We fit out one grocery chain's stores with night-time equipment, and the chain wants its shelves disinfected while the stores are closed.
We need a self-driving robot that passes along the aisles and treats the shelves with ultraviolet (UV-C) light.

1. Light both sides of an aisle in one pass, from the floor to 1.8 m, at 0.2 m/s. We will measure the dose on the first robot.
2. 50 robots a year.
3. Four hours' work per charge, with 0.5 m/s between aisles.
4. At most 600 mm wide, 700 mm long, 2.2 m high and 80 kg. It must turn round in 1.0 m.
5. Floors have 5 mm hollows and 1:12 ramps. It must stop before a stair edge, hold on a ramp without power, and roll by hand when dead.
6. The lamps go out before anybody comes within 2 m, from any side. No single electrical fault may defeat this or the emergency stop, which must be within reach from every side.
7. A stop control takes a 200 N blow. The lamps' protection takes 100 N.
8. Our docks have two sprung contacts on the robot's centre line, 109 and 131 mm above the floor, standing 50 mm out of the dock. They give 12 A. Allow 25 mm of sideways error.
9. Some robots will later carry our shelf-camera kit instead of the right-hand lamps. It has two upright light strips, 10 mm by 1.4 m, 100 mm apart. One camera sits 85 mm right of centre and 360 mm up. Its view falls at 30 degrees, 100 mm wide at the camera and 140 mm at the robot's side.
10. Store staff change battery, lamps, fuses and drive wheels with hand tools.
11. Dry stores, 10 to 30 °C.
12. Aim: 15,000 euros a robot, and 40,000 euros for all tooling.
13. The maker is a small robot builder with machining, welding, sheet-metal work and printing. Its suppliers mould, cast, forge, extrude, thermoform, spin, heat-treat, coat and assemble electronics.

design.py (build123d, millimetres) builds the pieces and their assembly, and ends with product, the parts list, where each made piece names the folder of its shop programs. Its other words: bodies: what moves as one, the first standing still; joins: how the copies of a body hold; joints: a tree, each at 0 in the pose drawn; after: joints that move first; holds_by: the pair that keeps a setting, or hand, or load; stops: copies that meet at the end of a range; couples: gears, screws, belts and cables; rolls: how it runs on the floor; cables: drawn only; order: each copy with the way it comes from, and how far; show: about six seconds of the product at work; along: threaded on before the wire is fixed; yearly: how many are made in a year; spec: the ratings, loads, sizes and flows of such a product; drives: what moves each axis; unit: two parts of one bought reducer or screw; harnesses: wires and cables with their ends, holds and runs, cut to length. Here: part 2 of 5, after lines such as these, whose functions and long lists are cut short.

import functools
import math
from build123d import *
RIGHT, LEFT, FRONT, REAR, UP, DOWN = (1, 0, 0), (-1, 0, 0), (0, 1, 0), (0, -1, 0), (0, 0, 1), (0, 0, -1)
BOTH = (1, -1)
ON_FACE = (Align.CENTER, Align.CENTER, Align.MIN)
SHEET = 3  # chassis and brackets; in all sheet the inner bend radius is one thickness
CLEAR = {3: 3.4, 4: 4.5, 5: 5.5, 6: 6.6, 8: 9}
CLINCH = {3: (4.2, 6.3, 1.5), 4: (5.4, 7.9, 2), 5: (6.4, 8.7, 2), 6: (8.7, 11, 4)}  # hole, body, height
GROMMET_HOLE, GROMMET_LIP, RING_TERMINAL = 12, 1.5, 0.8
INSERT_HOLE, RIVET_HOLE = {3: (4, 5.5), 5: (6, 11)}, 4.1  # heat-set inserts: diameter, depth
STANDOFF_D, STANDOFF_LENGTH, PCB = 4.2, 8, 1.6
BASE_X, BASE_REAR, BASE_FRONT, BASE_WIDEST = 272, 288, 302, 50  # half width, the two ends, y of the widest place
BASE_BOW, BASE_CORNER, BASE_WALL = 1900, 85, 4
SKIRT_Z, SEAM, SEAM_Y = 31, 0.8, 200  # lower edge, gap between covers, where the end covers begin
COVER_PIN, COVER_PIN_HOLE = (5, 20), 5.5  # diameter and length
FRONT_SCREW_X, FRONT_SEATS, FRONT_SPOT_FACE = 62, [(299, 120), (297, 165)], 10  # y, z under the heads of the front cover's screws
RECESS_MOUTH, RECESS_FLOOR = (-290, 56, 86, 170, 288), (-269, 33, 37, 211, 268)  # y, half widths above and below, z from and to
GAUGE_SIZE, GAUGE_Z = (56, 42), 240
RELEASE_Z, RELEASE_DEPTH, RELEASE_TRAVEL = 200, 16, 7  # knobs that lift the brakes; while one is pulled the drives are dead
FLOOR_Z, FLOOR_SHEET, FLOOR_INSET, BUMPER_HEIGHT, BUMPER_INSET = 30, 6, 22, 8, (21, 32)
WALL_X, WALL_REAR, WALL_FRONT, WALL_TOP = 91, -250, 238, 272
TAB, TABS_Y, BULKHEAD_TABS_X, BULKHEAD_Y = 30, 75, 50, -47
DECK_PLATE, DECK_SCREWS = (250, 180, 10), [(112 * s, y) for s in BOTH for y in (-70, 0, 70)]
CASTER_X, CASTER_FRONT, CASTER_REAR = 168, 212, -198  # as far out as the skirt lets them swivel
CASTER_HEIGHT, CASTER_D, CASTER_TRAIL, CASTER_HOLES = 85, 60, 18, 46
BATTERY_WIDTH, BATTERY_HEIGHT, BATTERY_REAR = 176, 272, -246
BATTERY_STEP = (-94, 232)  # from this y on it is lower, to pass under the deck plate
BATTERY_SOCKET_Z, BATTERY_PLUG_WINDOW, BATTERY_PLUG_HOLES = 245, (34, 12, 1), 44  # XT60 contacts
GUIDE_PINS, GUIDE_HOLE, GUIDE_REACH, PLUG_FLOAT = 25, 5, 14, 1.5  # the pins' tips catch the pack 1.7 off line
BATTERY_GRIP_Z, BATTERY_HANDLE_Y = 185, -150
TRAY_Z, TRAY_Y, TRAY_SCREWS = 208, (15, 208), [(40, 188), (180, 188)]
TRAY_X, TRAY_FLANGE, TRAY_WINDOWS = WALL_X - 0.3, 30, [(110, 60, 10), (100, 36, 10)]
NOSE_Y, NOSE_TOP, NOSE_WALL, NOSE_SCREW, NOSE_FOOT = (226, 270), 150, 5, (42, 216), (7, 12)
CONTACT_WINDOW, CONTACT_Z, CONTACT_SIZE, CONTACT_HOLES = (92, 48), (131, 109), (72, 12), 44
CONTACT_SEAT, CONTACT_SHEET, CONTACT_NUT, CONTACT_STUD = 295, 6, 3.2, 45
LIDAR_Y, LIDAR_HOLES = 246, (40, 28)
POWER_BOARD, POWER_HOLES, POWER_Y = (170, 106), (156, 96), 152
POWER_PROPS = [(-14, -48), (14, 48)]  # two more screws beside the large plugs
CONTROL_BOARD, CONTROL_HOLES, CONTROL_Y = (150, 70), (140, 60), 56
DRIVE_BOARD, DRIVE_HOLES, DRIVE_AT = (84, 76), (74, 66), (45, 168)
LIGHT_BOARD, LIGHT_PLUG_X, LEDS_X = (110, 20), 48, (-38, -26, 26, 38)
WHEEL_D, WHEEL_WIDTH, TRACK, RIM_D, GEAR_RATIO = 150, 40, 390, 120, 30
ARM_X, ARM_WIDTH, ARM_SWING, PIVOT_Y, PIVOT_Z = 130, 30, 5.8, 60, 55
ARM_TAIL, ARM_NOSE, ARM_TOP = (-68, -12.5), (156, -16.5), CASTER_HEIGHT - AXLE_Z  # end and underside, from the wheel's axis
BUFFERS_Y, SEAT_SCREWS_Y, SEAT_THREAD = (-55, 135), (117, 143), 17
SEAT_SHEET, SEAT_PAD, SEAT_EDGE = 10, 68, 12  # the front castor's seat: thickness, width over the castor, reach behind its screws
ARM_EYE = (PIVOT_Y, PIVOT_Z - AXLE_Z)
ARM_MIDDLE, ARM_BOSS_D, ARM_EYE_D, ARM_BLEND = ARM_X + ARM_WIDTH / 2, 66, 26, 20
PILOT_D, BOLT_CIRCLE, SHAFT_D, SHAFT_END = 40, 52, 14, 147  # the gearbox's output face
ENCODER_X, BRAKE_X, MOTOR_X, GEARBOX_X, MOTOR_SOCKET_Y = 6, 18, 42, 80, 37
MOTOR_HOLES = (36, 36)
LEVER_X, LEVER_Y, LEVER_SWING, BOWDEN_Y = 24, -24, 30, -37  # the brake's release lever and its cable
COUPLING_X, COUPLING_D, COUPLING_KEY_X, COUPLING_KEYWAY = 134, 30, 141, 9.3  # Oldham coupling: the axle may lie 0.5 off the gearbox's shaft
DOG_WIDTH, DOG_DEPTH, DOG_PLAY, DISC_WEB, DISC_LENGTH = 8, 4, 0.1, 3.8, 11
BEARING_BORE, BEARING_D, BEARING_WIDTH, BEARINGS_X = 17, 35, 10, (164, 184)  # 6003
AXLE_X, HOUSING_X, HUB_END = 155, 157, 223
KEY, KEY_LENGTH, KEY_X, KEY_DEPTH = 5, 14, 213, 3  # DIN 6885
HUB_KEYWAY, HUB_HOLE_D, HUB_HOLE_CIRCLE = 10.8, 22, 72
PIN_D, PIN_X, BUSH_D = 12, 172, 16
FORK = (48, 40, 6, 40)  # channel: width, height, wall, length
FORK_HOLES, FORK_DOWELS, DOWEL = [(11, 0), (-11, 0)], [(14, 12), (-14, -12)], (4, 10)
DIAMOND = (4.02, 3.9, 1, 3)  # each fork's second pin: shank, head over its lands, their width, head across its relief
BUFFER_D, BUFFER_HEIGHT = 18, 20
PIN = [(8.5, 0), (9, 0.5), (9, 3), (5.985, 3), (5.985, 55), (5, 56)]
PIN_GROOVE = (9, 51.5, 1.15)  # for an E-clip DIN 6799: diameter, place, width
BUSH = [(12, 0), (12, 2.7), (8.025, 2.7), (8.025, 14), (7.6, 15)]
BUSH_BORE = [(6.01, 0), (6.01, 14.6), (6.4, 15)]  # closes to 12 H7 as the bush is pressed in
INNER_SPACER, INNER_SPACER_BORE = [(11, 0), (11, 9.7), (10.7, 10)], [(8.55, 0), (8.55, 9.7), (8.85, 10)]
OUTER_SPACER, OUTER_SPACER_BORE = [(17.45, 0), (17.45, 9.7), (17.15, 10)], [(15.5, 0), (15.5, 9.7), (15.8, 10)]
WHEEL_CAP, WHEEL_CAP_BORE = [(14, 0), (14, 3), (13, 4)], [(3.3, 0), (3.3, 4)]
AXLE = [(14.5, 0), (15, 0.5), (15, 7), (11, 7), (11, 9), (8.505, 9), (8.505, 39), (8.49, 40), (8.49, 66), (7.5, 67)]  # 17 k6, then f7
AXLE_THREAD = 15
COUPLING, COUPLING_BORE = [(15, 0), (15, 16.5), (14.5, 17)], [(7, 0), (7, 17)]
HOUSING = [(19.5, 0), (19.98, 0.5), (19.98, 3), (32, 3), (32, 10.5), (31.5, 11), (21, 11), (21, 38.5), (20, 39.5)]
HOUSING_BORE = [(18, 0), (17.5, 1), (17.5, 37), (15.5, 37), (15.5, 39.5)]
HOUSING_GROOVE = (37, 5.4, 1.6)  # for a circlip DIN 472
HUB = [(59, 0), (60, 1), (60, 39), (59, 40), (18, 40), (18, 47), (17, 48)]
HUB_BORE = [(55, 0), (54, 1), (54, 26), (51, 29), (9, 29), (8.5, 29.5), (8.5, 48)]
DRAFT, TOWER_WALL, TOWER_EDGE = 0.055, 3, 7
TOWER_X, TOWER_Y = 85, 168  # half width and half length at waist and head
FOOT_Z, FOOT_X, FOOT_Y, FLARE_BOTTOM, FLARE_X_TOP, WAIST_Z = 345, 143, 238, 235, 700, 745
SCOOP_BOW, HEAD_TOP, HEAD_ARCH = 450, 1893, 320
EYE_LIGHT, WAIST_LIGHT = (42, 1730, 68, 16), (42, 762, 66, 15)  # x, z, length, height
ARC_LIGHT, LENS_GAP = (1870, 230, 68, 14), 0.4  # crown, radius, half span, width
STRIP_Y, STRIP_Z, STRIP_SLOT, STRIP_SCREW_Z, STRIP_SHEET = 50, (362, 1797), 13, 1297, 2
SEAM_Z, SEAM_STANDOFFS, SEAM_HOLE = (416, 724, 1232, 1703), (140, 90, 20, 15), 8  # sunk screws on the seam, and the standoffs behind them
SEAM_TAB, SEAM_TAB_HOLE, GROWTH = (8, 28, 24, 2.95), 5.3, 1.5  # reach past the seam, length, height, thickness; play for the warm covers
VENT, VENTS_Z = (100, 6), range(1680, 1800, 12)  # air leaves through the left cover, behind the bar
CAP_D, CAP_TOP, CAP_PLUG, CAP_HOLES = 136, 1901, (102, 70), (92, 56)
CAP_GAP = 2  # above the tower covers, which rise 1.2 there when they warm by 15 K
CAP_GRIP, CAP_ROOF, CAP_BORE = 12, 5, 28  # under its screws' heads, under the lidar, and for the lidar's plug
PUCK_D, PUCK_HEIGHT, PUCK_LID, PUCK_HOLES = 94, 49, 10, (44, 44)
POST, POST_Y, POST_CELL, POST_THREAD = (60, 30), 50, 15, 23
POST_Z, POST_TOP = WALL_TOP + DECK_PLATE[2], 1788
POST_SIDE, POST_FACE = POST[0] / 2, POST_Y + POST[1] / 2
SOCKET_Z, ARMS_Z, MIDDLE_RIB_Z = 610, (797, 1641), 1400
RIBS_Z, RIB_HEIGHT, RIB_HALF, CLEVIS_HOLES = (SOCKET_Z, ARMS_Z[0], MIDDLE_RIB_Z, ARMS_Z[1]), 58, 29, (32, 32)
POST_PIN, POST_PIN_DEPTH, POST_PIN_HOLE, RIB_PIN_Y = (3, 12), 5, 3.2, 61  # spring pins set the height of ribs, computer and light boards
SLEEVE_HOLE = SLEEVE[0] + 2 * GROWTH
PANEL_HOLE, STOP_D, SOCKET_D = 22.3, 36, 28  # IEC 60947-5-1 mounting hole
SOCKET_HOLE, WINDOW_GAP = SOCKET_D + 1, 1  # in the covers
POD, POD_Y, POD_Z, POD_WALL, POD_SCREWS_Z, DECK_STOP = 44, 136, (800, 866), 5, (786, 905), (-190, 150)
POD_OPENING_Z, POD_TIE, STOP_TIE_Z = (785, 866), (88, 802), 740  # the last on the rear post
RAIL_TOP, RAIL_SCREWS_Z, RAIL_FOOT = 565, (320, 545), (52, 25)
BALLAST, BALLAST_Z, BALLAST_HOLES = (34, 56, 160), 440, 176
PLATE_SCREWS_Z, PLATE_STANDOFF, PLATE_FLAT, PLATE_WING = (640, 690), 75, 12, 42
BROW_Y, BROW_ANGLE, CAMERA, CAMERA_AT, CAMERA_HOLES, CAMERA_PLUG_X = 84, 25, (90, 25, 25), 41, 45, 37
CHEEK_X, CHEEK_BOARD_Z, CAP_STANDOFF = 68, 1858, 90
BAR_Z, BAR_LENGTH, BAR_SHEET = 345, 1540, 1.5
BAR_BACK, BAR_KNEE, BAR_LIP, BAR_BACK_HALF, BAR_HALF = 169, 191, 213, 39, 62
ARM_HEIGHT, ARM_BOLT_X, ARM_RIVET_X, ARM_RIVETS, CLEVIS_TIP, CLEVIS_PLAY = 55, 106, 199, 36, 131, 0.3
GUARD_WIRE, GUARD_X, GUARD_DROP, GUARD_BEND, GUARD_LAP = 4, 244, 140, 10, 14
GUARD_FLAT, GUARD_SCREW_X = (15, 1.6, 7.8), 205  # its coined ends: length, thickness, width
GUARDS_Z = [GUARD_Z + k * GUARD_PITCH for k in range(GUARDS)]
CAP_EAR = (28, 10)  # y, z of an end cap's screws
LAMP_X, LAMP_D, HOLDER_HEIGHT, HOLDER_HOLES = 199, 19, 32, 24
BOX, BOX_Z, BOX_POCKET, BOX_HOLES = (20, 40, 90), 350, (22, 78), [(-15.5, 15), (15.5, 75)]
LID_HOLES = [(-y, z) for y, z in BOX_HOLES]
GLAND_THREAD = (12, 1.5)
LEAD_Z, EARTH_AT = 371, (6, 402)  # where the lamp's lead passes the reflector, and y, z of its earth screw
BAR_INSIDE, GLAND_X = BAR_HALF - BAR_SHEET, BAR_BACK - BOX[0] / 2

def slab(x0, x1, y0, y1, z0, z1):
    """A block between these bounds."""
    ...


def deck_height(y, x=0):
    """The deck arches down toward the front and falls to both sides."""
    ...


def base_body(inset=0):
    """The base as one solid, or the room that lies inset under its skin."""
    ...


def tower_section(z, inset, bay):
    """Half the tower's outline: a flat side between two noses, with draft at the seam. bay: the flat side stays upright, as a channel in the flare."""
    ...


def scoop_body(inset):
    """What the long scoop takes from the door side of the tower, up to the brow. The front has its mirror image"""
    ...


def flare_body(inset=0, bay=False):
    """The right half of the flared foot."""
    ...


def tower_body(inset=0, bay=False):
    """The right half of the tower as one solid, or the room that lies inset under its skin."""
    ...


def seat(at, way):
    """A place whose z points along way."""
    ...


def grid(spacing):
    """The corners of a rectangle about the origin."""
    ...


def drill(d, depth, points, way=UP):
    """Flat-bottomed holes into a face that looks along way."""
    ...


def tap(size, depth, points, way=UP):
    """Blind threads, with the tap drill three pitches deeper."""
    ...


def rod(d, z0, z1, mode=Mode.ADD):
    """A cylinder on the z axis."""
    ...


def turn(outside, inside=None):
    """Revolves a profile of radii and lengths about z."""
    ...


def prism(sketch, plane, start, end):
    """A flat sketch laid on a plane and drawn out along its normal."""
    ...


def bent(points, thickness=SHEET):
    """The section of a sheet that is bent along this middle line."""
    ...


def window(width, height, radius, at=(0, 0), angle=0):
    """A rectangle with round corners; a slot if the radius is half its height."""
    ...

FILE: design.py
def make_deck_plate():
    width, length, thick = DECK_PLATE
    with BuildPart() as part:
        with BuildSketch():
            RectangleRounded(width, length, 10)
            RectangleRounded(44, 40, 10, mode=Mode.SUBTRACT)  # air can rise into the tower
        extrude(amount=thick)
        drill(CLEAR[6], thick, DECK_SCREWS, DOWN)
        drill(CLEAR[8], thick, grid((2 * POST_CELL, 2 * POST_Y)), DOWN)
        drill(6, thick, grid((2 * RAIL_FOOT[0], 2 * RAIL_FOOT[1])), DOWN)
    return part.part


def make_tray():
    side = TRAY_X - SHEET / 2
    with BuildPart() as part:
        add(prism(bent([(-side, -TRAY_FLANGE), (-side, -SHEET / 2), (side, -SHEET / 2), (side, -TRAY_FLANGE)]), Plane.XZ, -TRAY_Y[1], -TRAY_Y[0]))
        drill(STANDOFF_D, SHEET, TRAY_STANDOFFS)
        for y, size in zip((POWER_Y, CONTROL_Y), TRAY_WINDOWS):
            add(prism(window(*size, (0, y)), Plane.XY, -SHEET, 0), mode=Mode.SUBTRACT)
        drill(CLINCH[5][0], 2 * WALL_X, [(WALL_X, y, z - TRAY_Z) for y, z in TRAY_SCREWS], RIGHT)
    return part.part


def make_nose_block():
    """Insulates the charging contacts and carries the lidar."""
    (back, face), half = NOSE_Y, CONTACT_WINDOW[0] / 2 + 3
    with BuildPart() as part:
        add(slab(-half, half, back, face, FLOOR_Z, NOSE_TOP))
        add(slab(NOSE_WALL - half, half - NOSE_WALL, back, face - NOSE_WALL, FLOOR_Z, NOSE_TOP - NOSE_WALL), mode=Mode.SUBTRACT)
        add(prism(window(60, 40, 10, (0, 62)), Plane.XZ, -face, -back), mode=Mode.SUBTRACT)
        for s in BOTH:
            add(slab(s * NOSE_SCREW[0] - NOSE_FOOT[0], s * NOSE_SCREW[0] + NOSE_FOOT[0], NOSE_SCREW[1] - 8, face, FLOOR_Z, FLOOR_Z + NOSE_FOOT[1]))
        add(prism(window(CONTACT_WINDOW[0] - 2, CONTACT_WINDOW[1] - 2, 7, (0, sum(CONTACT_Z) / 2)), Plane.XZ, -CONTACT_SEAT, -face))
        reach, ((_, low), (_, high)) = FRONT_SCREW_X, FRONT_SEATS
        ears = [slab(s * reach - 9, s * reach + 9, face + 8, BASE_FRONT, low, high + 9) for s in BOTH]  # for the front cover
        add(slab(-reach - 9, reach + 9, face, BASE_FRONT, low - 9, low + 9).fuse(*ears) & base_body(BASE_WALL + 0.1))
        add(slab(-half, half, CONTACT_SEAT, BASE_FRONT, FLOOR_Z, NOSE_TOP), mode=Mode.SUBTRACT)
        drill(*INSERT_HOLE[5], [(x, y - SHEET, z) for x, y, z in FRONT_SCREWS], FRONT)
        drill(INSERT_HOLE[5][0], SHEET, FRONT_SCREWS, FRONT)
        add(prism(window(28, 34, 4, (0, sum(CONTACT_Z) / 2)), Plane.XZ, NOSE_WALL - CONTACT_SEAT, NOSE_WALL - face), mode=Mode.SUBTRACT)
        drill(CLEAR[4], 40, [(s * CONTACT_HOLES / 2, CONTACT_SEAT, z) for s in BOTH for z in CONTACT_Z], FRONT)
        drill(CLEAR[3], NOSE_WALL, [(x, LIDAR_Y + y, NOSE_TOP) for x, y in grid(LIDAR_HOLES)])
        drill(CLEAR[5], NOSE_FOOT[1], [at.position for at in NOSE_SCREWS], DOWN)
    return part.part


def make_contact_strip():
    with BuildPart() as part:
        with BuildSketch():
            SlotOverall(*CONTACT_SIZE)
        extrude(amount=CONTACT_SHEET)
        drill(4, CONTACT_SHEET, [(s * CONTACT_HOLES / 2, 0) for s in BOTH], DOWN)
    return part.part


def circuit_board(size, holes):
    with BuildPart() as part:
        with BuildSketch():
            RectangleRounded(*size, 2)
            with Locations(*holes):
                Circle(1.6, mode=Mode.SUBTRACT)
        extrude(amount=PCB)
    return part.part


def make_power_board():
    return circuit_board(POWER_BOARD, grid(POWER_HOLES) + POWER_PROPS)


def make_control_board():
    return circuit_board(CONTROL_BOARD, grid(CONTROL_HOLES))


def make_drive_board():
    return circuit_board(DRIVE_BOARD, grid(DRIVE_HOLES))


def make_light_board():
    return circuit_board(LIGHT_BOARD, [(s * POST_CELL, 0) for s in BOTH])


# ---------------------------------------------------------------- drive module

def make_pivot_fork():
    width, height, wall, length = FORK
    with BuildPart() as part:
        Box(length, width, height, align=ON_FACE)
        with Locations((0, 0, wall)):
            Box(length, width - 2 * wall, height, align=ON_FACE, mode=Mode.SUBTRACT)
        drill(PIN_D, width, [(0, width / 2, PIVOT_Z - FLOOR_Z)], FRONT)
        drill(CLEAR[6], wall, FORK_HOLES, DOWN)
        drill(DOWEL[0], wall, FORK_DOWELS, DOWN)
    return part.part


def arm_outline():
    """About the wheel's axis, with the pivot toward +x."""
    with BuildSketch(mode=Mode.PRIVATE) as outline:
        Circle(ARM_BOSS_D / 2)
        with Locations(ARM_EYE):
            Circle(ARM_EYE_D / 2)
        for end, under in (ARM_TAIL, ARM_NOSE, (PIVOT_Y, -ARM_BOSS_D / 2)):
            with Locations((end / 2, ARM_TOP)):
                Rectangle(abs(end), ARM_TOP - under, align=(Align.CENTER, Align.MAX))
        fillet([v for v in outline.vertices() if ARM_TAIL[0] + 1 < v.X < ARM_NOSE[0] - 1 and v.Y > ARM_EYE[1] + 1], ARM_BLEND)
        ends = outline.vertices().group_by(Axis.X)
        fillet(ends[0] + ends[-1], 3)
    return outline.sketch


def make_swing_arm():
    with BuildPart() as part:
        extrude(arm_outline(), amount=ARM_WIDTH)
        drill(PILOT_D, ARM_WIDTH, [(0, 0)], DOWN)
        drill(BUSH_D, ARM_WIDTH, [ARM_EYE], DOWN)
        chamfer([e for e in part.edges().filter_by(GeomType.CIRCLE) if e.is_closed], 0.5)
        drill(CLEAR[5], ARM_WIDTH, GEARBOX_BOLTS, DOWN)
        tap(6, SEAT_THREAD, [(y, ARM_TOP, ARM_WIDTH / 2) for y in SEAT_SCREWS_Y], FRONT)
    return part.part


def make_caster_seat():
    """Carries a front castor on its arm's nose; turned over, it serves on the left."""
    back, out, half = SEAT_SCREWS_Y[0] - SEAT_EDGE, CASTER_X + SEAT_PAD / 2, SEAT_PAD / 2
    with BuildPart() as part:
        with BuildSketch() as outline:
            Polygon((ARM_X, back), (ARM_X + ARM_WIDTH, back), (out, CASTER_FRONT - half), (out, CASTER_FRONT + half), (ARM_X, CASTER_FRONT + half),
                    align=None)
            fillet(outline.vertices(), 6)
        extrude(amount=SEAT_SHEET / 2, both=True)
        drill(CLEAR[6], SEAT_SHEET, [(ARM_MIDDLE, y, SEAT_SHEET / 2) for y in SEAT_SCREWS_Y])
        drill(6, SEAT_SHEET, [(x, y, SEAT_SHEET / 2) for x, y in CASTER_SCREWS[:4]])
    return part.part


def sleeve(outside, inside=None):
    with BuildPart() as part:
        turn(outside, inside)
    return part.part


def make_pivot_pin():
    d, z, width = PIN_GROOVE
    with BuildPart() as part:
        turn(PIN)
        rod(2 * PIN_D, z, z + width, Mode.SUBTRACT)
        rod(d, z, z + width)
    return part.part


def make_pivot_bush():
    return sleeve(BUSH, BUSH_BORE)


def make_inner_spacer():
    return sleeve(INNER_SPACER, INNER_SPACER_BORE)


def make_outer_spacer():
    return sleeve(OUTER_SPACER, OUTER_SPACER_BORE)


def make_wheel_cap():
    return sleeve(WHEEL_CAP, WHEEL_CAP_BORE)


def make_bearing_housing():
    d, z, width = HOUSING_GROOVE
    with BuildPart() as part:
        turn(HOUSING, HOUSING_BORE)
        rod(d, z, z + width, Mode.SUBTRACT)
        drill(CLEAR[5], 12, GEARBOX_BOLTS, DOWN)
    return part.part


def make_axle():
    with BuildPart() as part:
        turn(AXLE)
        tap(6, AXLE_THREAD, [(0, 0, AXLE[-1][1])])
        add(prism(window(KEY_LENGTH, KEY, KEY / 2, (0, KEY_X - AXLE_X), 90), Plane.YZ, BEARING_BORE / 2 - KEY_DEPTH, 15), mode=Mode.SUBTRACT)
        Box(2 * COUPLING_D, DOG_WIDTH, 2 * DOG_DEPTH, mode=Mode.SUBTRACT)
    return part.part


def make_coupling_hub():
    length = COUPLING[-1][1]
    with BuildPart() as part:
        turn(COUPLING, COUPLING_BORE)
        add(slab(0, COUPLING_KEYWAY, -KEY / 2, KEY / 2, 0, length), mode=Mode.SUBTRACT)
        with Locations((0, 0, length)):
            Box(DOG_WIDTH, 2 * COUPLING_D, 2 * DOG_DEPTH, mode=Mode.SUBTRACT)
        drill(4, COUPLING_D / 2, [(COUPLING_D / 2, 0, COUPLING_KEY_X - COUPLING_X)], RIGHT)
    return part.part


def make_coupling_disc():
    """Its crossed tongues slide in the slots of hub and axle."""
    with BuildPart() as part:
        Cylinder(COUPLING_D / 2, DISC_WEB)
        for way, angle in ((1, 0), (-1, 90)):
            with BuildSketch():
                Circle(COUPLING_D / 2)
                Rectangle(2 * COUPLING_D, DOG_WIDTH - DOG_PLAY, rotation=angle, mode=Mode.INTERSECT)
            extrude(amount=way * DISC_LENGTH / 2)
    return part.part


def make_wheel_hub():
    with BuildPart() as part:
        turn(HUB, HUB_BORE)
        add(slab(0, HUB_KEYWAY, -KEY / 2, KEY / 2, 0, HUB[-1][1]), mode=Mode.SUBTRACT)
        drill(HUB_HOLE_D, WHEEL_WIDTH, HUB_HOLES, DOWN)
    return part.part


# ---------------------------------------------------------------- tower covers

def light_slot(light, grow=0):
    x, z, length, height = light
    return window(length + 2 * grow, height + 2 * grow, height / 2 + grow, (x, z))


def arc_slot(grow=0):
    crown, radius, half, width = ARC_LIGHT
    with BuildSketch(mode=Mode.PRIVATE) as outline:
        end = crown - radius + math.sqrt(radius ** 2 - half ** 2)
        SlotArc(Edge.make_three_point_arc((-half, end), (0, crown), (half, end)), width + 2 * grow)
    return outline.sketch


def strip_slots():
    return [window(STRIP_Z[1] - STRIP_Z[0], STRIP_SLOT, STRIP_SLOT / 2, (s * STRIP_Y, sum(STRIP_Z) / 2), 90) for s in BOTH]


def foot_line():
    """The lower edge of the tower covers in y and z: it follows the deck."""
    rows = [(-270, 0), (-236, 0), (-200, 75), (-140, 105), (-70, 78), (0, 72), (70, 78), (150, 112), (215, 80), (256, 0),
            (285, 0)]  # y, and x of the edge there
    return Edge.make_spline([Vector(y, deck_height(y, x) + 1) for y, x in rows])


def camera_window():
    """The opening under a brow, about the camera's own axes."""
    x, y, depth = CAMERA[0] / 2 + WINDOW_GAP, CAMERA[1] / 2 + WINDOW_GAP, CAMERA[2]
    return slab(-x, x, -y, y, -depth - 8, -depth + 8)


def tower_cover(bay):
    """What both covers share, drawn as the right one."""
    with BuildPart(mode=Mode.PRIVATE) as part:
        with BuildSketch(Plane.YZ.offset(SEAM / 2)):
            with BuildLine():
                foot = foot_line()
                add(foot)
                Polyline(foot @ 1, ((foot @ 1).X, 2000), ((foot @ 0).X, 2000), foot @ 0)
            make_face()
        extrude(amount=200)
        add(tower_body(0, bay), mode=Mode.INTERSECT)
        add(tower_body(TOWER_WALL, bay), mode=Mode.SUBTRACT)
        add([*(prism(light_slot(light), Plane.XZ, s * 70, s * 200) for light in (EYE_LIGHT, WAIST_LIGHT) for s in BOTH),
             prism(arc_slot(), Plane.YZ, TOWER_X - 6, 100),
             *(camera_window().moved(at) for at in CAMERAS),
             slab(0, CAP_PLUG[0] / 2 + WINDOW_GAP, -CAP_PLUG[1] / 2 - WINDOW_GAP, CAP_PLUG[1] / 2 + WINDOW_GAP, HEAD_TOP - 15, HEAD_TOP + 5)],
            mode=Mode.SUBTRACT)
        drill(SEAM_HOLE, 600, [(0, 300, z) for z in SEAM_Z], FRONT)
        drill(SLEEVE_HOLE, 30, [(TOWER_X + 20, y, z + up) for z in ARMS_Z for y, up in grid(CLEVIS_HOLES)], RIGHT)
        drill(SOCKET_HOLE, 30, [(TOWER_X + 20, 0, SOCKET_Z)], RIGHT)
        reach = POD / 2 + WINDOW_GAP
        add([slab(0, reach, s * POD_Y - reach, s * POD_Y + reach, *POD_OPENING_Z) for s in BOTH], mode=Mode.SUBTRACT)  # for the stop buttons' pods
    return part.part


def make_right_tower_cover():
    with BuildPart() as part:
        add(tower_cover(True))
        add([prism(slot, Plane.YZ, TOWER_X - 6, TOWER_X + 3) for slot in strip_slots()], mode=Mode.SUBTRACT)
    return part.part


def make_left_tower_cover():
    with BuildPart() as part:
        mirror(tower_cover(False), Plane.YZ)
        add([prism(window(*VENT, VENT[1] / 2, (0, z)), Plane.YZ, -TOWER_X - 3, 6 - TOWER_X) for z in VENTS_Z], mode=Mode.SUBTRACT)
    return part.part


def seam_tab(level, way):
    """Bonded inside a cover, it reaches across the seam, where it laps the other cover's tab."""
    (past, length, height, thick), z, seat_y = SEAM_TAB, SEAM_Z[level], POST_FACE + SEAM_STANDOFFS[level]
    back, inset = seat_y + thick * (way < 0), TOWER_WALL + 0.1
    block = lambda x0, x1, y0, y1: slab(x0, x1, *sorted((way * y0, way * y1)), z - height / 2, z + height / 2)
    with BuildPart() as part:
        add(block(past + 2, length, seat_y - thick, seat_y + 20))
        if z < WAIST_Z:
            add(flare_body(inset), mode=Mode.INTERSECT)
        else:
            add(scoop_body(inset) if way < 0 else scoop_body(inset).mirror(Plane.XZ), mode=Mode.SUBTRACT)
        add(block(-past, past + 2, back, back + thick))
        with BuildSketch(Plane.XZ):
            with Locations((0, z)):
                if level == 1:
                    Circle(SEAM_TAB_HOLE / 2)
                else:
                    SlotCenterToCenter(2 * GROWTH, SEAM_TAB_HOLE, rotation=90)
        extrude(amount=FOOT_Y, both=True, mode=Mode.SUBTRACT)
    return part.part


def make_foot_outer_tab():
    return seam_tab(0, -1)


def make_foot_inner_tab():
    return seam_tab(0, 1)


def make_waist_outer_tab():
    return seam_tab(1, -1)


def make_waist_inner_tab():
    return seam_tab(1, 1)


def make_shaft_outer_tab():
    return seam_tab(2, -1)


def make_shaft_inner_tab():
    return seam_tab(2, 1)


def lens(light, layer):
    """A plug that fills its slot, on a flange that is bonded inside the cover. layer(inset) is the tower's body there."""
    x, z, length, height = light
    with BuildPart() as part:
        add(layer(-0.5) & prism(light_slot(light, -LENS_GAP), Plane.XZ, 76, 200).solid())
        add(layer(TOWER_WALL + 0.17) & slab(x - length / 2 + 7, x + length / 2 - 7, -200, -76, z - height / 2 - 4, z + height / 2 + 4))
        add(layer(TOWER_WALL + 1.8), mode=Mode.SUBTRACT)
    return part.part


def make_eye_lens():
    return lens(EYE_LIGHT, lambda inset: slab(0, 84 + inset / 10, -120, -60, EYE_LIGHT[1] - 16, EYE_LIGHT[1] + 16) - scoop_body(inset))


def make_waist_lens():
    return lens(WAIST_LIGHT, lambda inset: Solid.extrude(Face(tower_section(WAIST_Z, inset, False)), (0, 0, 40)))


def make_arc_lens():
    with BuildPart() as part:
        add(prism(arc_slot(-LENS_GAP), Plane.YZ, -TOWER_WALL - 1.5, 0.5))
        add(prism(arc_slot(3), Plane.YZ, -TOWER_WALL - 1.5, -TOWER_WALL - 0.05).solid() & slab(-10, 0, -60, 60, 0, ARC_LIGHT[0] + 9))
    return part.part


def make_blanking_strip():
    with BuildPart() as part:
        with BuildSketch():
            with Locations((0, sum(STRIP_Z) / 2 - STRIP_SCREW_Z)):
                RectangleRounded(STRIP_SLOT + 11, STRIP_Z[1] - STRIP_Z[0] + 12, 4)
            SlotCenterToCenter(GROWTH, CLEAR[4], rotation=90, mode=Mode.SUBTRACT)
        extrude(amount=STRIP_SHEET)
    return part.part


def make_head_cap():
    with BuildPart() as part:
        turn([(CAP_D / 2, HEAD_TOP - 12), (CAP_D / 2, HEAD_TOP + CAP_GAP + 1.2), (PUCK_D / 2 + 3, CAP_TOP)])
        with Locations(seat((0, 0, HEAD_TOP - HEAD_ARCH), RIGHT)):
            Cylinder(HEAD_ARCH + CAP_GAP, 2 * CAP_D, mode=Mode.SUBTRACT)
        add(prism(window(*CAP_PLUG, 4), Plane.XY, CAP_SEAT, HEAD_TOP + CAP_GAP + 2))
        drill(CAP_BORE, 30, [(0, 0, CAP_TOP)])
        drill(CLEAR[4], 30, [(x, y, CAP_TOP) for x, y in grid(CAP_HOLES)])
        drill(8, 12, [(x, y, CAP_SEAT + CAP_GRIP + 12) for x, y in grid(CAP_HOLES)])
        drill(CLEAR[3], 30, [(x, y, CAP_TOP) for x, y in grid(PUCK_HOLES)])
        add(prism(window(70, 58, 6), Plane.XY, CAP_SEAT, CAP_TOP - CAP_ROOF), mode=Mode.SUBTRACT)
    return part.part


# ---------------------------------------------------------------- tower frame

def post_section():
    """30 x 60 profile with six 8 mm slots."""
    half = [(4.1, -1), (4.1, 2.2), (8.25, 2.2), (8.25, 5), (4.25, 9)]  # across and into a slot
    with BuildSketch(mode=Mode.PRIVATE) as section:
        RectangleRounded(*POST, 2)
        with Locations(*[Pos(x, -s * POST[1] / 2) * Rot(0, 0, 90 - 90 * s) for s in BOTH for x in (-POST_CELL, POST_CELL)],
                       *[Pos(s * POST_SIDE, 0) * Rot(0, 0, 90 * s) for s in BOTH]):
            Polygon(*half, *[(-u, v) for u, v in half[::-1]], align=None, mode=Mode.SUBTRACT)
        Polygon((8.5, -3.5), (8.5, 3.5), (4, 8), (-4, 8), (-8.5, 3.5), (-8.5, -3.5), (-4, -8), (4, -8), align=None, mode=Mode.SUBTRACT)
        with GridLocations(2 * POST_CELL, 0, 2, 1):
            Circle(3.4, mode=Mode.SUBTRACT)
    return section.sketch


def make_post():
    length = POST_TOP - POST_Z
    with BuildPart() as part:
        extrude(post_section(), amount=length)
        drill(8, POST_THREAD, [(s * POST_CELL, 0, 0) for s in BOTH], DOWN)
        drill(8, POST_THREAD, [(s * POST_CELL, 0, length) for s in BOTH])
        drill(4, 8, [(0, POST[1] / 2, z - POST_Z) for z in POST_SCREWS_Z], FRONT)
        with Locations(*[Pos(0, -POST_Y, -POST_Z) * at for at in POST_PINS]):
            Cylinder(POST_PIN[0] / 2, 2 * POST_PIN_DEPTH, mode=Mode.SUBTRACT)
    return part.part


def make_rib():
    foot, crown = POST_SIDE + SHEET / 2, CROWN_X - SHEET / 2
    with BuildPart() as part:
        add(prism(bent([(foot, -POST_FACE), (foot, -RIB_HALF), (crown, -RIB_HALF), (crown, RIB_HALF), (foot, RIB_HALF), (foot, POST_FACE)]),
                  Plane.XY, -RIB_HEIGHT / 2, RIB_HEIGHT / 2))
        drill(CLEAR[6], SHEET, [(POST_SIDE, s * POST_Y, 0) for s in BOTH], LEFT)
        drill(POST_PIN_HOLE, SHEET, [(POST_SIDE, s * RIB_PIN_Y, 0) for s in BOTH], LEFT)
        drill(CLINCH[6][0], SHEET, [(CROWN_X, y, z) for y, z in grid(CLEVIS_HOLES)], RIGHT)
        drill(PANEL_HOLE, SHEET, [(CROWN_X, 0, 0)], RIGHT)
    return part.part


def make_ballast_rail():
    """Ties the posts to each other and to the deck plate."""
    middle = POST_SIDE + SHEET / 2
    with BuildPart() as part:
        add(prism(bent([(middle, RAIL_TOP - POST_Z), (middle, SHEET / 2), (RAIL_FOOT[0] + 10, SHEET / 2)]), Plane.XZ, -POST_FACE, POST_FACE))
        drill(CLEAR[6], SHEET, [(POST_SIDE, s * POST_Y, z - POST_Z) for s in BOTH for z in RAIL_SCREWS_Z], LEFT)
        drill(CLINCH[5][0], SHEET, [(POST_SIDE, 0, BALLAST_Z + s * BALLAST_HOLES / 2 - POST_Z) for s in BOTH], LEFT)
        drill(CLEAR[6], SHEET, [(RAIL_FOOT[0], s * RAIL_FOOT[1]) for s in BOTH], DOWN)
    return part.part


def make_head_plate():
    """Ties the posts' tops; its slanted ends carry the depth cameras, its cheeks the side lights."""
    slope, reach = math.radians(BROW_ANGLE), CAMERA_AT + 10
    knee = (BROW_Y - SHEET / 2 * math.tan(slope / 2), SHEET / 2)
    tip = (knee[0] + reach * math.cos(slope), knee[1] + reach * math.sin(slope))
    cheek, top = CHEEK_X - SHEET / 2, CHEEK_BOARD_Z + 9 - POST_TOP
    with BuildPart() as part:
        add(prism(bent([(-tip[0], tip[1]), (-knee[0], knee[1]), knee, tip]), Plane.YZ, -29, 29))
        add(prism(window(CAP_HOLES[0] + 17, CAP_HOLES[1] + 17, 4), Plane.XY, 0, SHEET))
        add(prism(bent([(-cheek, top), (-cheek, SHEET / 2), (cheek, SHEET / 2), (cheek, top)]), Plane.XZ, -24, 24))
        drill(44, SHEET, [(0, 0)], DOWN)
        drill(CLEAR[8], SHEET, grid((2 * POST_CELL, 2 * POST_Y)), DOWN)
        drill(CLINCH[4][0], SHEET, grid(CAP_HOLES), DOWN)
        drill(STANDOFF_D, 2 * CHEEK_X, [(CHEEK_X, s * POST_CELL, CHEEK_BOARD_Z - POST_TOP) for s in BOTH], RIGHT)
        with Locations(*[Pos(0, 0, -POST_TOP) * at * Pos(s * CAMERA_HOLES / 2, 0) for at in CAMERAS for s in BOTH]):
            Cylinder(CLEAR[3] / 2, 4 * SHEET, mode=Mode.SUBTRACT)
    return part.part


def make_sensor_bracket():
    """Its wings carry two motion sensors at right angles."""
    (low, high), tip = PLATE_SCREWS_Z, (WINGS[0] * Pos(PLATE_WING, 0)).position
    half = [(PLATE_FLAT, PLATE_Y + SHEET / 2), (tip.X, tip.Y)]
    with BuildPart() as part:
        add(prism(bent([(-x, y) for x, y in half[::-1]] + half), Plane.XY, low - 7, high + 7))
        drill(CLEAR[4], SHEET, [(0, PLATE_Y, z) for z in PLATE_SCREWS_Z], REAR)
        with Locations(*MOTION_SCREWS[:4]):
            Cylinder(3 / 2, 2 * SHEET, mode=Mode.SUBTRACT)
    return part.part


def make_button_pod():
    """Rises out of a scoop with a stop button on top; two cheeks take a blow to the post. Drawn for the front."""
    (bottom, top), (low, high), half = POD_Z, POD_SCREWS_Z, POD / 2
    with BuildPart() as part:
        with BuildSketch(Plane.YZ):
            Polygon((POST_FACE, low - 8), (POD_Y - half + POD_WALL, bottom), (POD_Y - half + POD_WALL, top - 30), (POST_FACE, high - 10), align=None)
        extrude(amount=half, both=True)
        add(slab(POD_WALL - half, half - POD_WALL, POST_FACE, POD_Y, low - 8, high), mode=Mode.SUBTRACT)
        add(slab(-half, half, POST_FACE, POST_FACE + POD_WALL, low - 8, high + 8))
        add(prism(window(POD, POD, 3, (0, POD_Y)), Plane.XY, bottom, top))
        fillet(part.faces().filter_by(Plane.XY).sort_by_distance((0, POD_Y, top))[0].edges(), 2)
        add(prism(window(POD - 2 * POD_WALL, POD - 2 * POD_WALL, 3, (0, POD_Y)), Plane.XY, bottom, top - SHEET), mode=Mode.SUBTRACT)
        drill(PANEL_HOLE, SHEET, [(0, POD_Y, top)])
        drill(CLEAR[4], POD_WALL, [(0, POST_FACE, z) for z in POD_SCREWS_Z], REAR)
    return part.part


# ---------------------------------------------------------------- lamp bars

def make_clevis():
    back, leg = CLEVIS_X + SHEET / 2, BAR_INSIDE + CLEVIS_PLAY + SHEET / 2
    with BuildPart() as part:
        add(prism(bent([(CLEVIS_TIP, -leg), (back, -leg), (back, leg), (CLEVIS_TIP, leg)]), Plane.XY, -ARM_HEIGHT / 2, ARM_HEIGHT / 2))
        fillet(part.edges().filter_by(Axis.Y).group_by(Axis.X)[-1], 8)
        drill(CLEAR[6], SHEET, [(CLEVIS_X, y, z) for y, z in grid(CLEVIS_HOLES)], LEFT)
        drill(CLEAR[6], 200, [(ARM_BOLT_X, 100, 0)], FRONT)
    return part.part


def make_bar_arm():
    start, end = ARM_BOLT_X - 14, ARM_RIVET_X + 8
    with BuildPart() as part:
        add(prism(window(end - start, ARM_HEIGHT, 2, ((start + end) / 2, 0)), Plane.XZ, -SHEET / 2, SHEET / 2))
        drill(CLINCH[6][0], SHEET, [(ARM_BOLT_X, SHEET / 2, 0)], FRONT)
        drill(RIVET_HOLE, SHEET, [(ARM_RIVET_X, SHEET / 2, s * ARM_RIVETS / 2) for s in BOTH], FRONT)
    return part.part


def make_reflector():
    back, side = BAR_BACK + BAR_SHEET / 2, BAR_HALF - BAR_SHEET / 2
    half = [(back, BAR_BACK_HALF), (BAR_KNEE, side), (BAR_LIP, side)]
    wing = (Vector(half[1]) - Vector(half[0])).normalized()
    start, across = Vector(half[1]) - wing * 8, Vector(-wing.Y, wing.X) * 3
    with BuildPart() as part:
        add(prism(bent([(x, -y) for x, y in half[::-1]] + half, BAR_SHEET), Plane.XY, -BAR_SHEET, BAR_LENGTH + BAR_SHEET))
        fillet(part.edges().filter_by(Axis.Y).group_by(Axis.X)[-1], 3)
        with BuildSketch(*[Plane.XY.offset(z - BAR_Z) for z in ARMS_Z]):  # the arms pass through the outer bends
            Polygon(start + across, start - across, (BAR_KNEE + 2, side - 5), (BAR_KNEE + 2, side + 3), (BAR_KNEE - 2, side + 3), align=None)
            mirror(about=Plane.XZ)
        extrude(amount=ARM_HEIGHT / 2 + 0.3, both=True, mode=Mode.SUBTRACT)
        for s in BOTH:
            drill(CLEAR[3], BAR_SHEET, [(GUARD_SCREW_X, s * BAR_HALF, z - BAR_Z - s * GUARD_DROP / 2) for z in GUARDS_Z], (0, s, 0))
        drill(RIVET_HOLE, 200, [(ARM_RIVET_X, 100, z - BAR_Z + s * ARM_RIVETS / 2) for z in ARMS_Z for s in BOTH], FRONT)
        drill(CLEAR[3], BAR_SHEET, [(BAR_BACK, y, BOX_Z - BAR_Z + z) for y, z in BOX_HOLES], LEFT)
        drill(CLEAR[3], BAR_SHEET, [(BAR_BACK, s * CAP_EAR[0], z) for s in BOTH for z in (CAP_EAR[1], BAR_LENGTH - CAP_EAR[1])], LEFT)
        drill(GROMMET_HOLE, BAR_SHEET, [(BAR_BACK, 0, LEAD_Z - BAR_Z)], LEFT)
        drill(CLINCH[3][0], BAR_SHEET, [(BAR_BACK, EARTH_AT[0], EARTH_AT[1] - BAR_Z)], LEFT)
    return part.part


def make_end_cap():
    """Lies in the trough's end, screwed to its back; z = 0 is its inner face."""
    back, middle = BAR_BACK + BAR_SHEET, -BAR_SHEET / 2
    half = [(back + 3 * BAR_SHEET, BAR_BACK_HALF + 3.5), (BAR_KNEE + 1, BAR_INSIDE - 0.3), (BAR_LIP, BAR_INSIDE - 0.3)]
    with BuildPart() as part:
        with BuildSketch():
            Polygon(*[(x, -y) for x, y in half], *half[::-1], align=None)
        extrude(amount=-BAR_SHEET)
        fillet(part.edges().filter_by(Axis.Z).group_by(Axis.X)[-1], 3)
        add(prism(bent([(back - middle, CAP_EAR[1] + 6.5), (back - middle, middle), (BAR_KNEE, middle)], BAR_SHEET), Plane.XZ, -CAP_EAR[0] - 7,
                  CAP_EAR[0] + 7))
        drill(CLINCH[3][0], BAR_SHEET, [(back, s * CAP_EAR[0], CAP_EAR[1]) for s in BOTH], LEFT)
        drill(CLEAR[3], BAR_SHEET, [(LAMP_X, s * HOLDER_HOLES / 2) for s in BOTH])
    return part.part


def guard_line():
    """Corners of a guard: out from one lip, slanting across the lamp, and back to the other."""
    y, z = BAR_INSIDE - GUARD_FLAT[1] / 2, GUARD_DROP / 2
    return [(BAR_LIP - GUARD_LAP, -y, z), (GUARD_X, -y, z), (GUARD_X, y, -z), (BAR_LIP - GUARD_LAP, y, -z)]


def make_guard():
    """Hardened wire: 100 N on its middle bend it by 5 mm, at 730 MPa. With the guards unscrewed, the lamp lifts off its holder and comes out forward."""
    (length, *flat), (start, *corners, finish) = GUARD_FLAT, guard_line()
    ends, round_from = [Plane(at, x_dir=FRONT, z_dir=RIGHT) for at in (start, finish)], length + 1.2 * GUARD_WIRE
    with BuildPart() as part:
        with BuildLine():
            FilletPolyline(ends[0].offset(round_from).origin, *corners, ends[1].offset(round_from).origin, radius=GUARD_BEND)
        with BuildSketch(ends[0].offset(round_from)):
            Circle(GUARD_WIRE / 2)
        sweep()
        for plane in ends:
            with BuildSketch(plane):
                SlotOverall(*flat[::-1], rotation=90)
            extrude(amount=length)
            with BuildSketch(plane.offset(length)):
                SlotOverall(*flat[::-1], rotation=90)
            with BuildSketch(plane.offset(round_from)):
                Circle(GUARD_WIRE / 2)
            loft()
        drill(3, 200, [(GUARD_SCREW_X, 100, at[2]) for at in (start, finish)], FRONT)
    return part.part


def box_outlines():
    """The junction box and its pocket, in y and z."""
    (_, width, height), (wide, tall) = BOX, BOX_POCKET
    return window(width, height, 3, (0, height / 2)), window(wide, tall, 6, (0, 4 + tall / 2))


def make_junction_box():
    """A frame between the reflector's back, at x = 0, and the lid."""
    (depth, _, height), (outline, pocket) = BOX, box_outlines()
    with BuildPart() as part:
        add(prism(outline, Plane.YZ, -depth, 0))
        add(prism(pocket, Plane.YZ, -depth, 0), mode=Mode.SUBTRACT)
        drill(GLAND_THREAD[0], 14, [(-depth / 2, 0, height)])  # EN 60423 gland thread
        tap(3, 8, [(0, y, z) for y, z in BOX_HOLES], RIGHT)
        tap(3, 8, [(-depth, y, z) for y, z in LID_HOLES], LEFT)
    return part.part


def make_box_lid():
    """Faces the tower"""
    with BuildPart() as part:
        add(prism(box_outlines()[0], Plane.YZ, -BAR_SHEET, 0))
        drill(CLEAR[3], BAR_SHEET, [(0, y, z) for y, z in LID_HOLES], RIGHT)
    return part.part


# ---------------------------------------------------------------- bought parts

def hexagon(across, z0, z1, mode=Mode.ADD):
    corners = [(across / math.sqrt(3) * math.cos(k * math.pi / 3), across / math.sqrt(3) * math.sin(k * math.pi / 3), z0) for k in range(6)]
    extrude(Face(Wire.make_polygon(corners)), amount=z1 - z0, dir=UP, mode=mode)

@functools.cache
def button_screw(size, length):
    d, height, key = {3: (5.7, 1.65, 2), 4: (7.6, 2.2, 2.5), 5: (9.5, 2.75, 3), 6: (10.5, 3.3, 4)}[size]
    with BuildPart() as part:
        with BuildSketch(Plane.XZ):
            with BuildLine():
                shank = Polyline((key * 0.62, height), (0, height), (0, -length), (size / 2, -length), (size / 2, 0), (d / 2, 0),
                                 (d / 2, height * 0.15))
                RadiusArc(shank @ 0, shank @ 1, d * 0.55)
            make_face()
        revolve()
        hexagon(key, height * 0.4, height, Mode.SUBTRACT)
    return part.part


@functools.cache
def cap_screw(size, length):
    d, key = {3: (5.5, 2.5), 4: (7, 3), 5: (8.5, 4), 6: (10, 5), 8: (13, 6)}[size]
    with BuildPart() as part:
        rod(size, -length, 0)
        rod(d, 0, size)
        hexagon(key, size * 0.45, size, Mode.SUBTRACT)
    return part.part


def stack(bore, *steps):
    """A round part from (diameter, from, to), with a bore if it has one."""
    with BuildPart() as part:
        for step in steps:
            rod(*step)
        if bore:
            rod(bore, -200, 200, Mode.SUBTRACT)
    return part.part


def shoulder_screw(size, reach, d, length, head):
    """z = 0 is the face that its shoulder seats on."""
    with BuildPart() as part:
        add(stack(0, (size, -reach, 0), (d, 0, length), (head, length, length + 2)))
        hexagon(size / 2 + 0.5, length, length + 2, Mode.SUBTRACT)
    return part.part


def pin(d, length, tip=0.4, bore=0):
    return sleeve([(d / 2, 0), (d / 2, length - 2 * tip), (d / 2 - tip, length)], [(bore / 2, 0), (bore / 2, length)])


def make_diamond_pin():
    """Its head is relieved along x, toward the round dowel, so it sets only the fork's angle."""
    (d, head, land, relief), length = DIAMOND, DOWEL[1]
    with BuildPart() as part:
        with BuildSketch():
            Polygon(*[(s * x / 2, s * y / 2) for s in BOTH for x, y in ((relief, 0), (land, d), (-land, d))])
        extrude(amount=length)
        add(pin(head, length), mode=Mode.INTERSECT)
        rod(d, 0, FORK[2])
    return part.part


def make_cover_pin():
    """Pressed in from below up to its head, at z = 0; its knurl is 0.1 tight."""
    d, length = COVER_PIN
    return sleeve([(4, -1), (4, 0), (d / 2 + 0.05, 0), (d / 2 + 0.05, FLOOR_SHEET), (d / 2, FLOOR_SHEET), (d / 2, length - 2),
                   (d / 2 - 1, length)])


@functools.cache
def clinch_nut(size):
    hole, body, height = CLINCH[size]
    return stack(size, (hole, -0.9, 0), (body, 0, height))


@functools.cache
def slot_nut(size):
    """z = 0 is the post's face, and the slot runs along y."""
    half = [(3.9, -0.5), (3.9, -2.2), (7, -2.2), (7, -5), (5, -7)]
    with BuildPart() as part:
        with BuildSketch(Plane.XZ):
            Polygon(*half[::-1], *[(-x, z) for x, z in half], align=None)
        extrude(amount=8, both=True)
        drill(size, 8, [(0, 0)])
    return part.part


@functools.cache
def hex_standoff(length):
    with BuildPart() as part:
        hexagon(7, 0, length)
        rod(4, -6, 0)
        drill(4, 10, [(0, 0, length)])
    return part.part


def panel_nut(thread, across):
    with BuildPart() as part:
        hexagon(across, 0, 4)
        rod(thread, 0, 4, Mode.SUBTRACT)
    return part.part


def contact_nut(locking):
    with BuildPart() as part:
        hexagon(7, 0, CONTACT_NUT)
        if locking:
            turn([(3.3, CONTACT_NUT), (2.8, 5)])
        rod(4, 0, 5, Mode.SUBTRACT)
    return part.part


def rivet(d, grip):
    head = [(d * r, d * z) for r, z in ((0.5, 0), (0.875, 0), (0.75, 0.3), (0.375, 0.55))]
    return sleeve([(r, -grip - z) for r, z in head[::-1]] + head)


def grommet(sheet):
    return stack(GROMMET_HOLE - 3, (GROMMET_HOLE + 4, -sheet - GROMMET_LIP, -sheet), (GROMMET_HOLE, -sheet, 0), (GROMMET_HOLE + 4, 0, GROMMET_LIP))


def make_buffer():
    return stack(0, (5, -6, 0), (BUFFER_D, 0, BUFFER_HEIGHT))


def make_e_clip():
    with BuildPart() as part:
        add(stack(PIN_GROOVE[0], (18.5, 0, 1.1)))
        add(slab(0, 10, -3.8, 3.8, 0, 2), mode=Mode.SUBTRACT)
    return part.part


def make_circlip():
    with BuildPart() as part:
        add(stack(30.5, (HOUSING_GROOVE[0], 0, 1.5)))
        add(slab(0, 20, -3, 3, 0, 2), mode=Mode.SUBTRACT)
    return part.part


def make_key():
    with BuildPart() as part:
        floor = BEARING_BORE / 2 - KEY_DEPTH
        add(prism(window(KEY_LENGTH, KEY, KEY / 2, angle=90), Plane.YZ, floor, floor + KEY))
    return part.part


def make_tyre():
    with BuildPart() as part:
        rod(WHEEL_D, 0, WHEEL_WIDTH)
        fillet(part.edges().filter_by(GeomType.CIRCLE), 6)
        rod(RIM_D, 0, WHEEL_WIDTH, Mode.SUBTRACT)
    return part.part


def motor_unit(d, start, end, room, socket):
    """A case on the motor's shaft, with its socket toward +y."""
    middle, (wide, long) = (start + end) / 2, socket
    with BuildPart() as part:
        rod(d, start, end)
        chamfer(part.edges().filter_by(GeomType.CIRCLE), 1)
        add(slab(-wide / 2 - 1, wide / 2 + 1, 0, MOTOR_SOCKET_Y, middle - long / 2 - 1, middle + long / 2 + 1))
        add(slab(-wide / 2, wide / 2, MOTOR_SOCKET_Y - 6, MOTOR_SOCKET_Y, middle - long / 2, middle + long / 2), mode=Mode.SUBTRACT)
        rod(room, start + 3, end - 3, Mode.SUBTRACT)
        rod(8.06, max(start, ENCODER_X + 2), end, Mode.SUBTRACT)
    return part.part


def make_motor_brake():
    """Toward -y stand the pin of the release lever and the abutment of its cable. The resting lever holds a microswitch shut."""
    case = motor_unit(42, BRAKE_X, MOTOR_X, 36, (12.7, 6.1))
    with BuildPart() as part:
        add(case)
        add([slab(s * 4.1 - 1, s * 4.1 + 1, LEVER_Y - 3, -19, LEVER_X - 3, LEVER_X + 3) for s in BOTH])
        with Locations(seat((0, LEVER_Y, LEVER_X), RIGHT)):
            Cylinder(1, 8)
        add(slab(-4, 4, BOWDEN_Y - 4, -19, MOTOR_X - 5, MOTOR_X - 2))
        drill(2, 3, [(0, BOWDEN_Y, MOTOR_X - 2)])
        add(slab(-3, 3, BOWDEN_Y + 1, -20.5, LEVER_X - 9, LEVER_X - 3))  # the switch
        add(slab(-1.5, 1.5, BOWDEN_Y + 3, BOWDEN_Y + 5, LEVER_X - 3, LEVER_X - 1))  # its plunger, pressed in
    return part.part


def make_brake_lever():
    with BuildPart() as part:
        add(slab(-3, 3, BOWDEN_Y - 3, LEVER_Y, LEVER_X - 1, LEVER_X + 1))
        with Locations(seat((0, LEVER_Y, LEVER_X), RIGHT)):
            Cylinder(2.5, 6)
            Cylinder(1.03, 6, mode=Mode.SUBTRACT)
    return part.part


def make_release_bush():
    with BuildPart() as part:
        add(stack(4.06, (8, -RELEASE_DEPTH, 0), (13, 0, 3)))
        rod(5.6, 2 - RELEASE_DEPTH, 4 - RELEASE_DEPTH + RELEASE_TRAVEL, Mode.SUBTRACT)
    return part.part


def make_release_knob():
    with BuildPart() as part:
        add(stack(0, (4, -RELEASE_DEPTH, 12), (5.5, 2 - RELEASE_DEPTH, 4 - RELEASE_DEPTH)))
        turn([(3, 10), (3, 14), (7, 18), (7, 22), (6, 23)])
    return part.part


def make_motor_rotor():
    """Shaft with code wheel, brake disc and magnets."""
    return stack(0, (8, ENCODER_X + 3, GEARBOX_X + 12), (26, ENCODER_X + 5, ENCODER_X + 6), (34, BRAKE_X + 14, BRAKE_X + 19),
                 (34, MOTOR_X + 3.1, GEARBOX_X - 3.1))


def make_motor_stator():
    with BuildPart() as part:
        add(motor_unit(60, MOTOR_X, GEARBOX_X, 35, (13.4, 7.4)))
        drill(CLEAR[4], GEARBOX_X, grid(MOTOR_HOLES), DOWN)
    return part.part


def make_gearbox_case():
    with BuildPart() as part:
        rod(62, GEARBOX_X, ARM_X)
        rod(PILOT_D - 0.03, ARM_X, ARM_X + 3)
        rod(44, GEARBOX_X + 3, ARM_X - 14, Mode.SUBTRACT)
        rod(SHAFT_D + 0.06, GEARBOX_X, ARM_X + 3, Mode.SUBTRACT)
        drill(5, 10, [(x, y, ARM_X) for x, y in GEARBOX_BOLTS])
        drill(4, 10, [(x, y, GEARBOX_X) for x, y in grid(MOTOR_HOLES)], DOWN)
    return part.part


def make_gearbox_output():
    with BuildPart() as part:
        rod(43, GEARBOX_X + 16.5, ARM_X - 14.1)
        rod(SHAFT_D - 0.02, ARM_X - 15, SHAFT_END)
        add(prism(window(11, KEY - 0.02, KEY / 2 - 0.01, (0, COUPLING_KEY_X), 90), Plane.YZ, 4, SHAFT_D / 2 + 2))
    return part.part


def make_caster_plate():
    with BuildPart() as part:
        add(prism(window(60, 60, 6), Plane.XY, CASTER_HEIGHT - 3, CASTER_HEIGHT))
        rod(44, CASTER_HEIGHT - 10, CASTER_HEIGHT - 3)
        rod(12, CASTER_HEIGHT - 19, CASTER_HEIGHT - 10)
        rod(20, CASTER_HEIGHT - 21, CASTER_HEIGHT - 18.1)
        drill(CLEAR[6], 3, [(x, y, CASTER_HEIGHT) for x, y in grid((CASTER_HOLES, CASTER_HOLES))])
    return part.part


def make_caster_fork():
    top, axle = CASTER_HEIGHT - 10.05, (-CASTER_TRAIL, CASTER_D / 2)
    with BuildPart() as part:
        with BuildSketch(Plane.YZ) as leg:
            Polygon((15, top), (-24, top), (axle[0] - 11, axle[1] - 9), (axle[0] + 5, axle[1] - 9), (15, top - 14), align=None)
            fillet(leg.vertices().group_by(Axis.Y)[0], 6)
        extrude(amount=16, both=True)
        add(slab(-13.5, 13.5, -50, 50, 0, CASTER_HEIGHT - 18), mode=Mode.SUBTRACT)
        rod(46, CASTER_HEIGHT - 18, top)
        rod(12.06, CASTER_HEIGHT - 18, top, Mode.SUBTRACT)
        with Locations(seat((0, *axle), RIGHT)):
            Cylinder(4, 35)
    return part.part


def make_caster_wheel():
    with BuildPart() as part:
        rod(CASTER_D, -12, 12)
        fillet(part.edges().filter_by(GeomType.CIRCLE), 6)
        for s in BOTH:
            drill(CASTER_D - 20, 5, [(0, 0, 12 * s)], (0, 0, s))
        rod(22, -13.4, 13.4)
        rod(8.06, -14, 14, Mode.SUBTRACT)
    return part.part


def make_battery():
    half, (wide, high) = BATTERY_WIDTH / 2, GAUGE_SIZE
    with BuildPart() as part:
        add(slab(-half, half, BATTERY_REAR, BATTERY_STEP[0], FLOOR_Z, FLOOR_Z + BATTERY_HEIGHT))
        add(slab(-half, half, BATTERY_STEP[0], BULKHEAD_Y, FLOOR_Z, FLOOR_Z + BATTERY_STEP[1]))
        fillet(part.edges().filter_by(Axis.Y), 5)
        add(slab(-WALL_X + 0.5, WALL_X - 0.5, BATTERY_REAR + 10, BULKHEAD_Y - 10, FLOOR_Z + 15, FLOOR_Z + 35))  # guide rails
        add(slab(-half + 20, half - 20, -85, BULKHEAD_Y - 15, FLOOR_Z + 15, WALL_TOP - 0.5))  # pad under the deck plate
        add(prism(window(100, 24, 12, (0, BATTERY_GRIP_Z)), Plane.XZ, -BATTERY_REAR - 5, -BATTERY_REAR), mode=Mode.SUBTRACT)  # grip
        add(prism(window(104, 50, 12, (0, BATTERY_GRIP_Z + 11)), Plane.XZ, -BATTERY_REAR - 27, -BATTERY_REAR - 5), mode=Mode.SUBTRACT)  # behind its lip
        top = FLOOR_Z + BATTERY_HEIGHT
        add(prism(window(110, 76, 10, (0, BATTERY_HANDLE_Y)), Plane.XY, top - 36, top), mode=Mode.SUBTRACT)
        with Locations(seat((0, BATTERY_HANDLE_Y, top - 7.5), RIGHT)):  # carrying handle over its centre of mass
            Cylinder(7, 120)
        face = -RECESS_FLOOR[0] - 1
        add(prism(window(wide - 2, high - 2, 2, (0, GAUGE_Z)), Plane.XZ, -BATTERY_REAR, face))
        add(prism(window(32, 19, 1, (7, GAUGE_Z + 6)), Plane.XZ, face - 1, face), mode=Mode.SUBTRACT)  # display
        with Locations(seat((-18, -face, GAUGE_Z - 12), REAR)):  # on button
            Cylinder(4, 3)
        add(slab(-18, 18, BULKHEAD_Y - 1, BULKHEAD_Y, BATTERY_SOCKET_Z - 8, BATTERY_SOCKET_Z + 8), mode=Mode.SUBTRACT)  # the socket lies sunk
        add(slab(-8, 8, BULKHEAD_Y - 8, BULKHEAD_Y, BATTERY_SOCKET_Z - 4.1, BATTERY_SOCKET_Z + 4.1), mode=Mode.SUBTRACT)  # XT60
        with Locations(*[seat((s * 3.6, BULKHEAD_Y - 8, BATTERY_SOCKET_Z), FRONT) for s in BOTH]):
            Cylinder(1.75, 7, align=ON_FACE)
        drill(GUIDE_HOLE, GUIDE_REACH + 2, [(s * GUIDE_PINS / 2, BULKHEAD_Y, BATTERY_SOCKET_Z) for s in BOTH], FRONT)
    return part.part
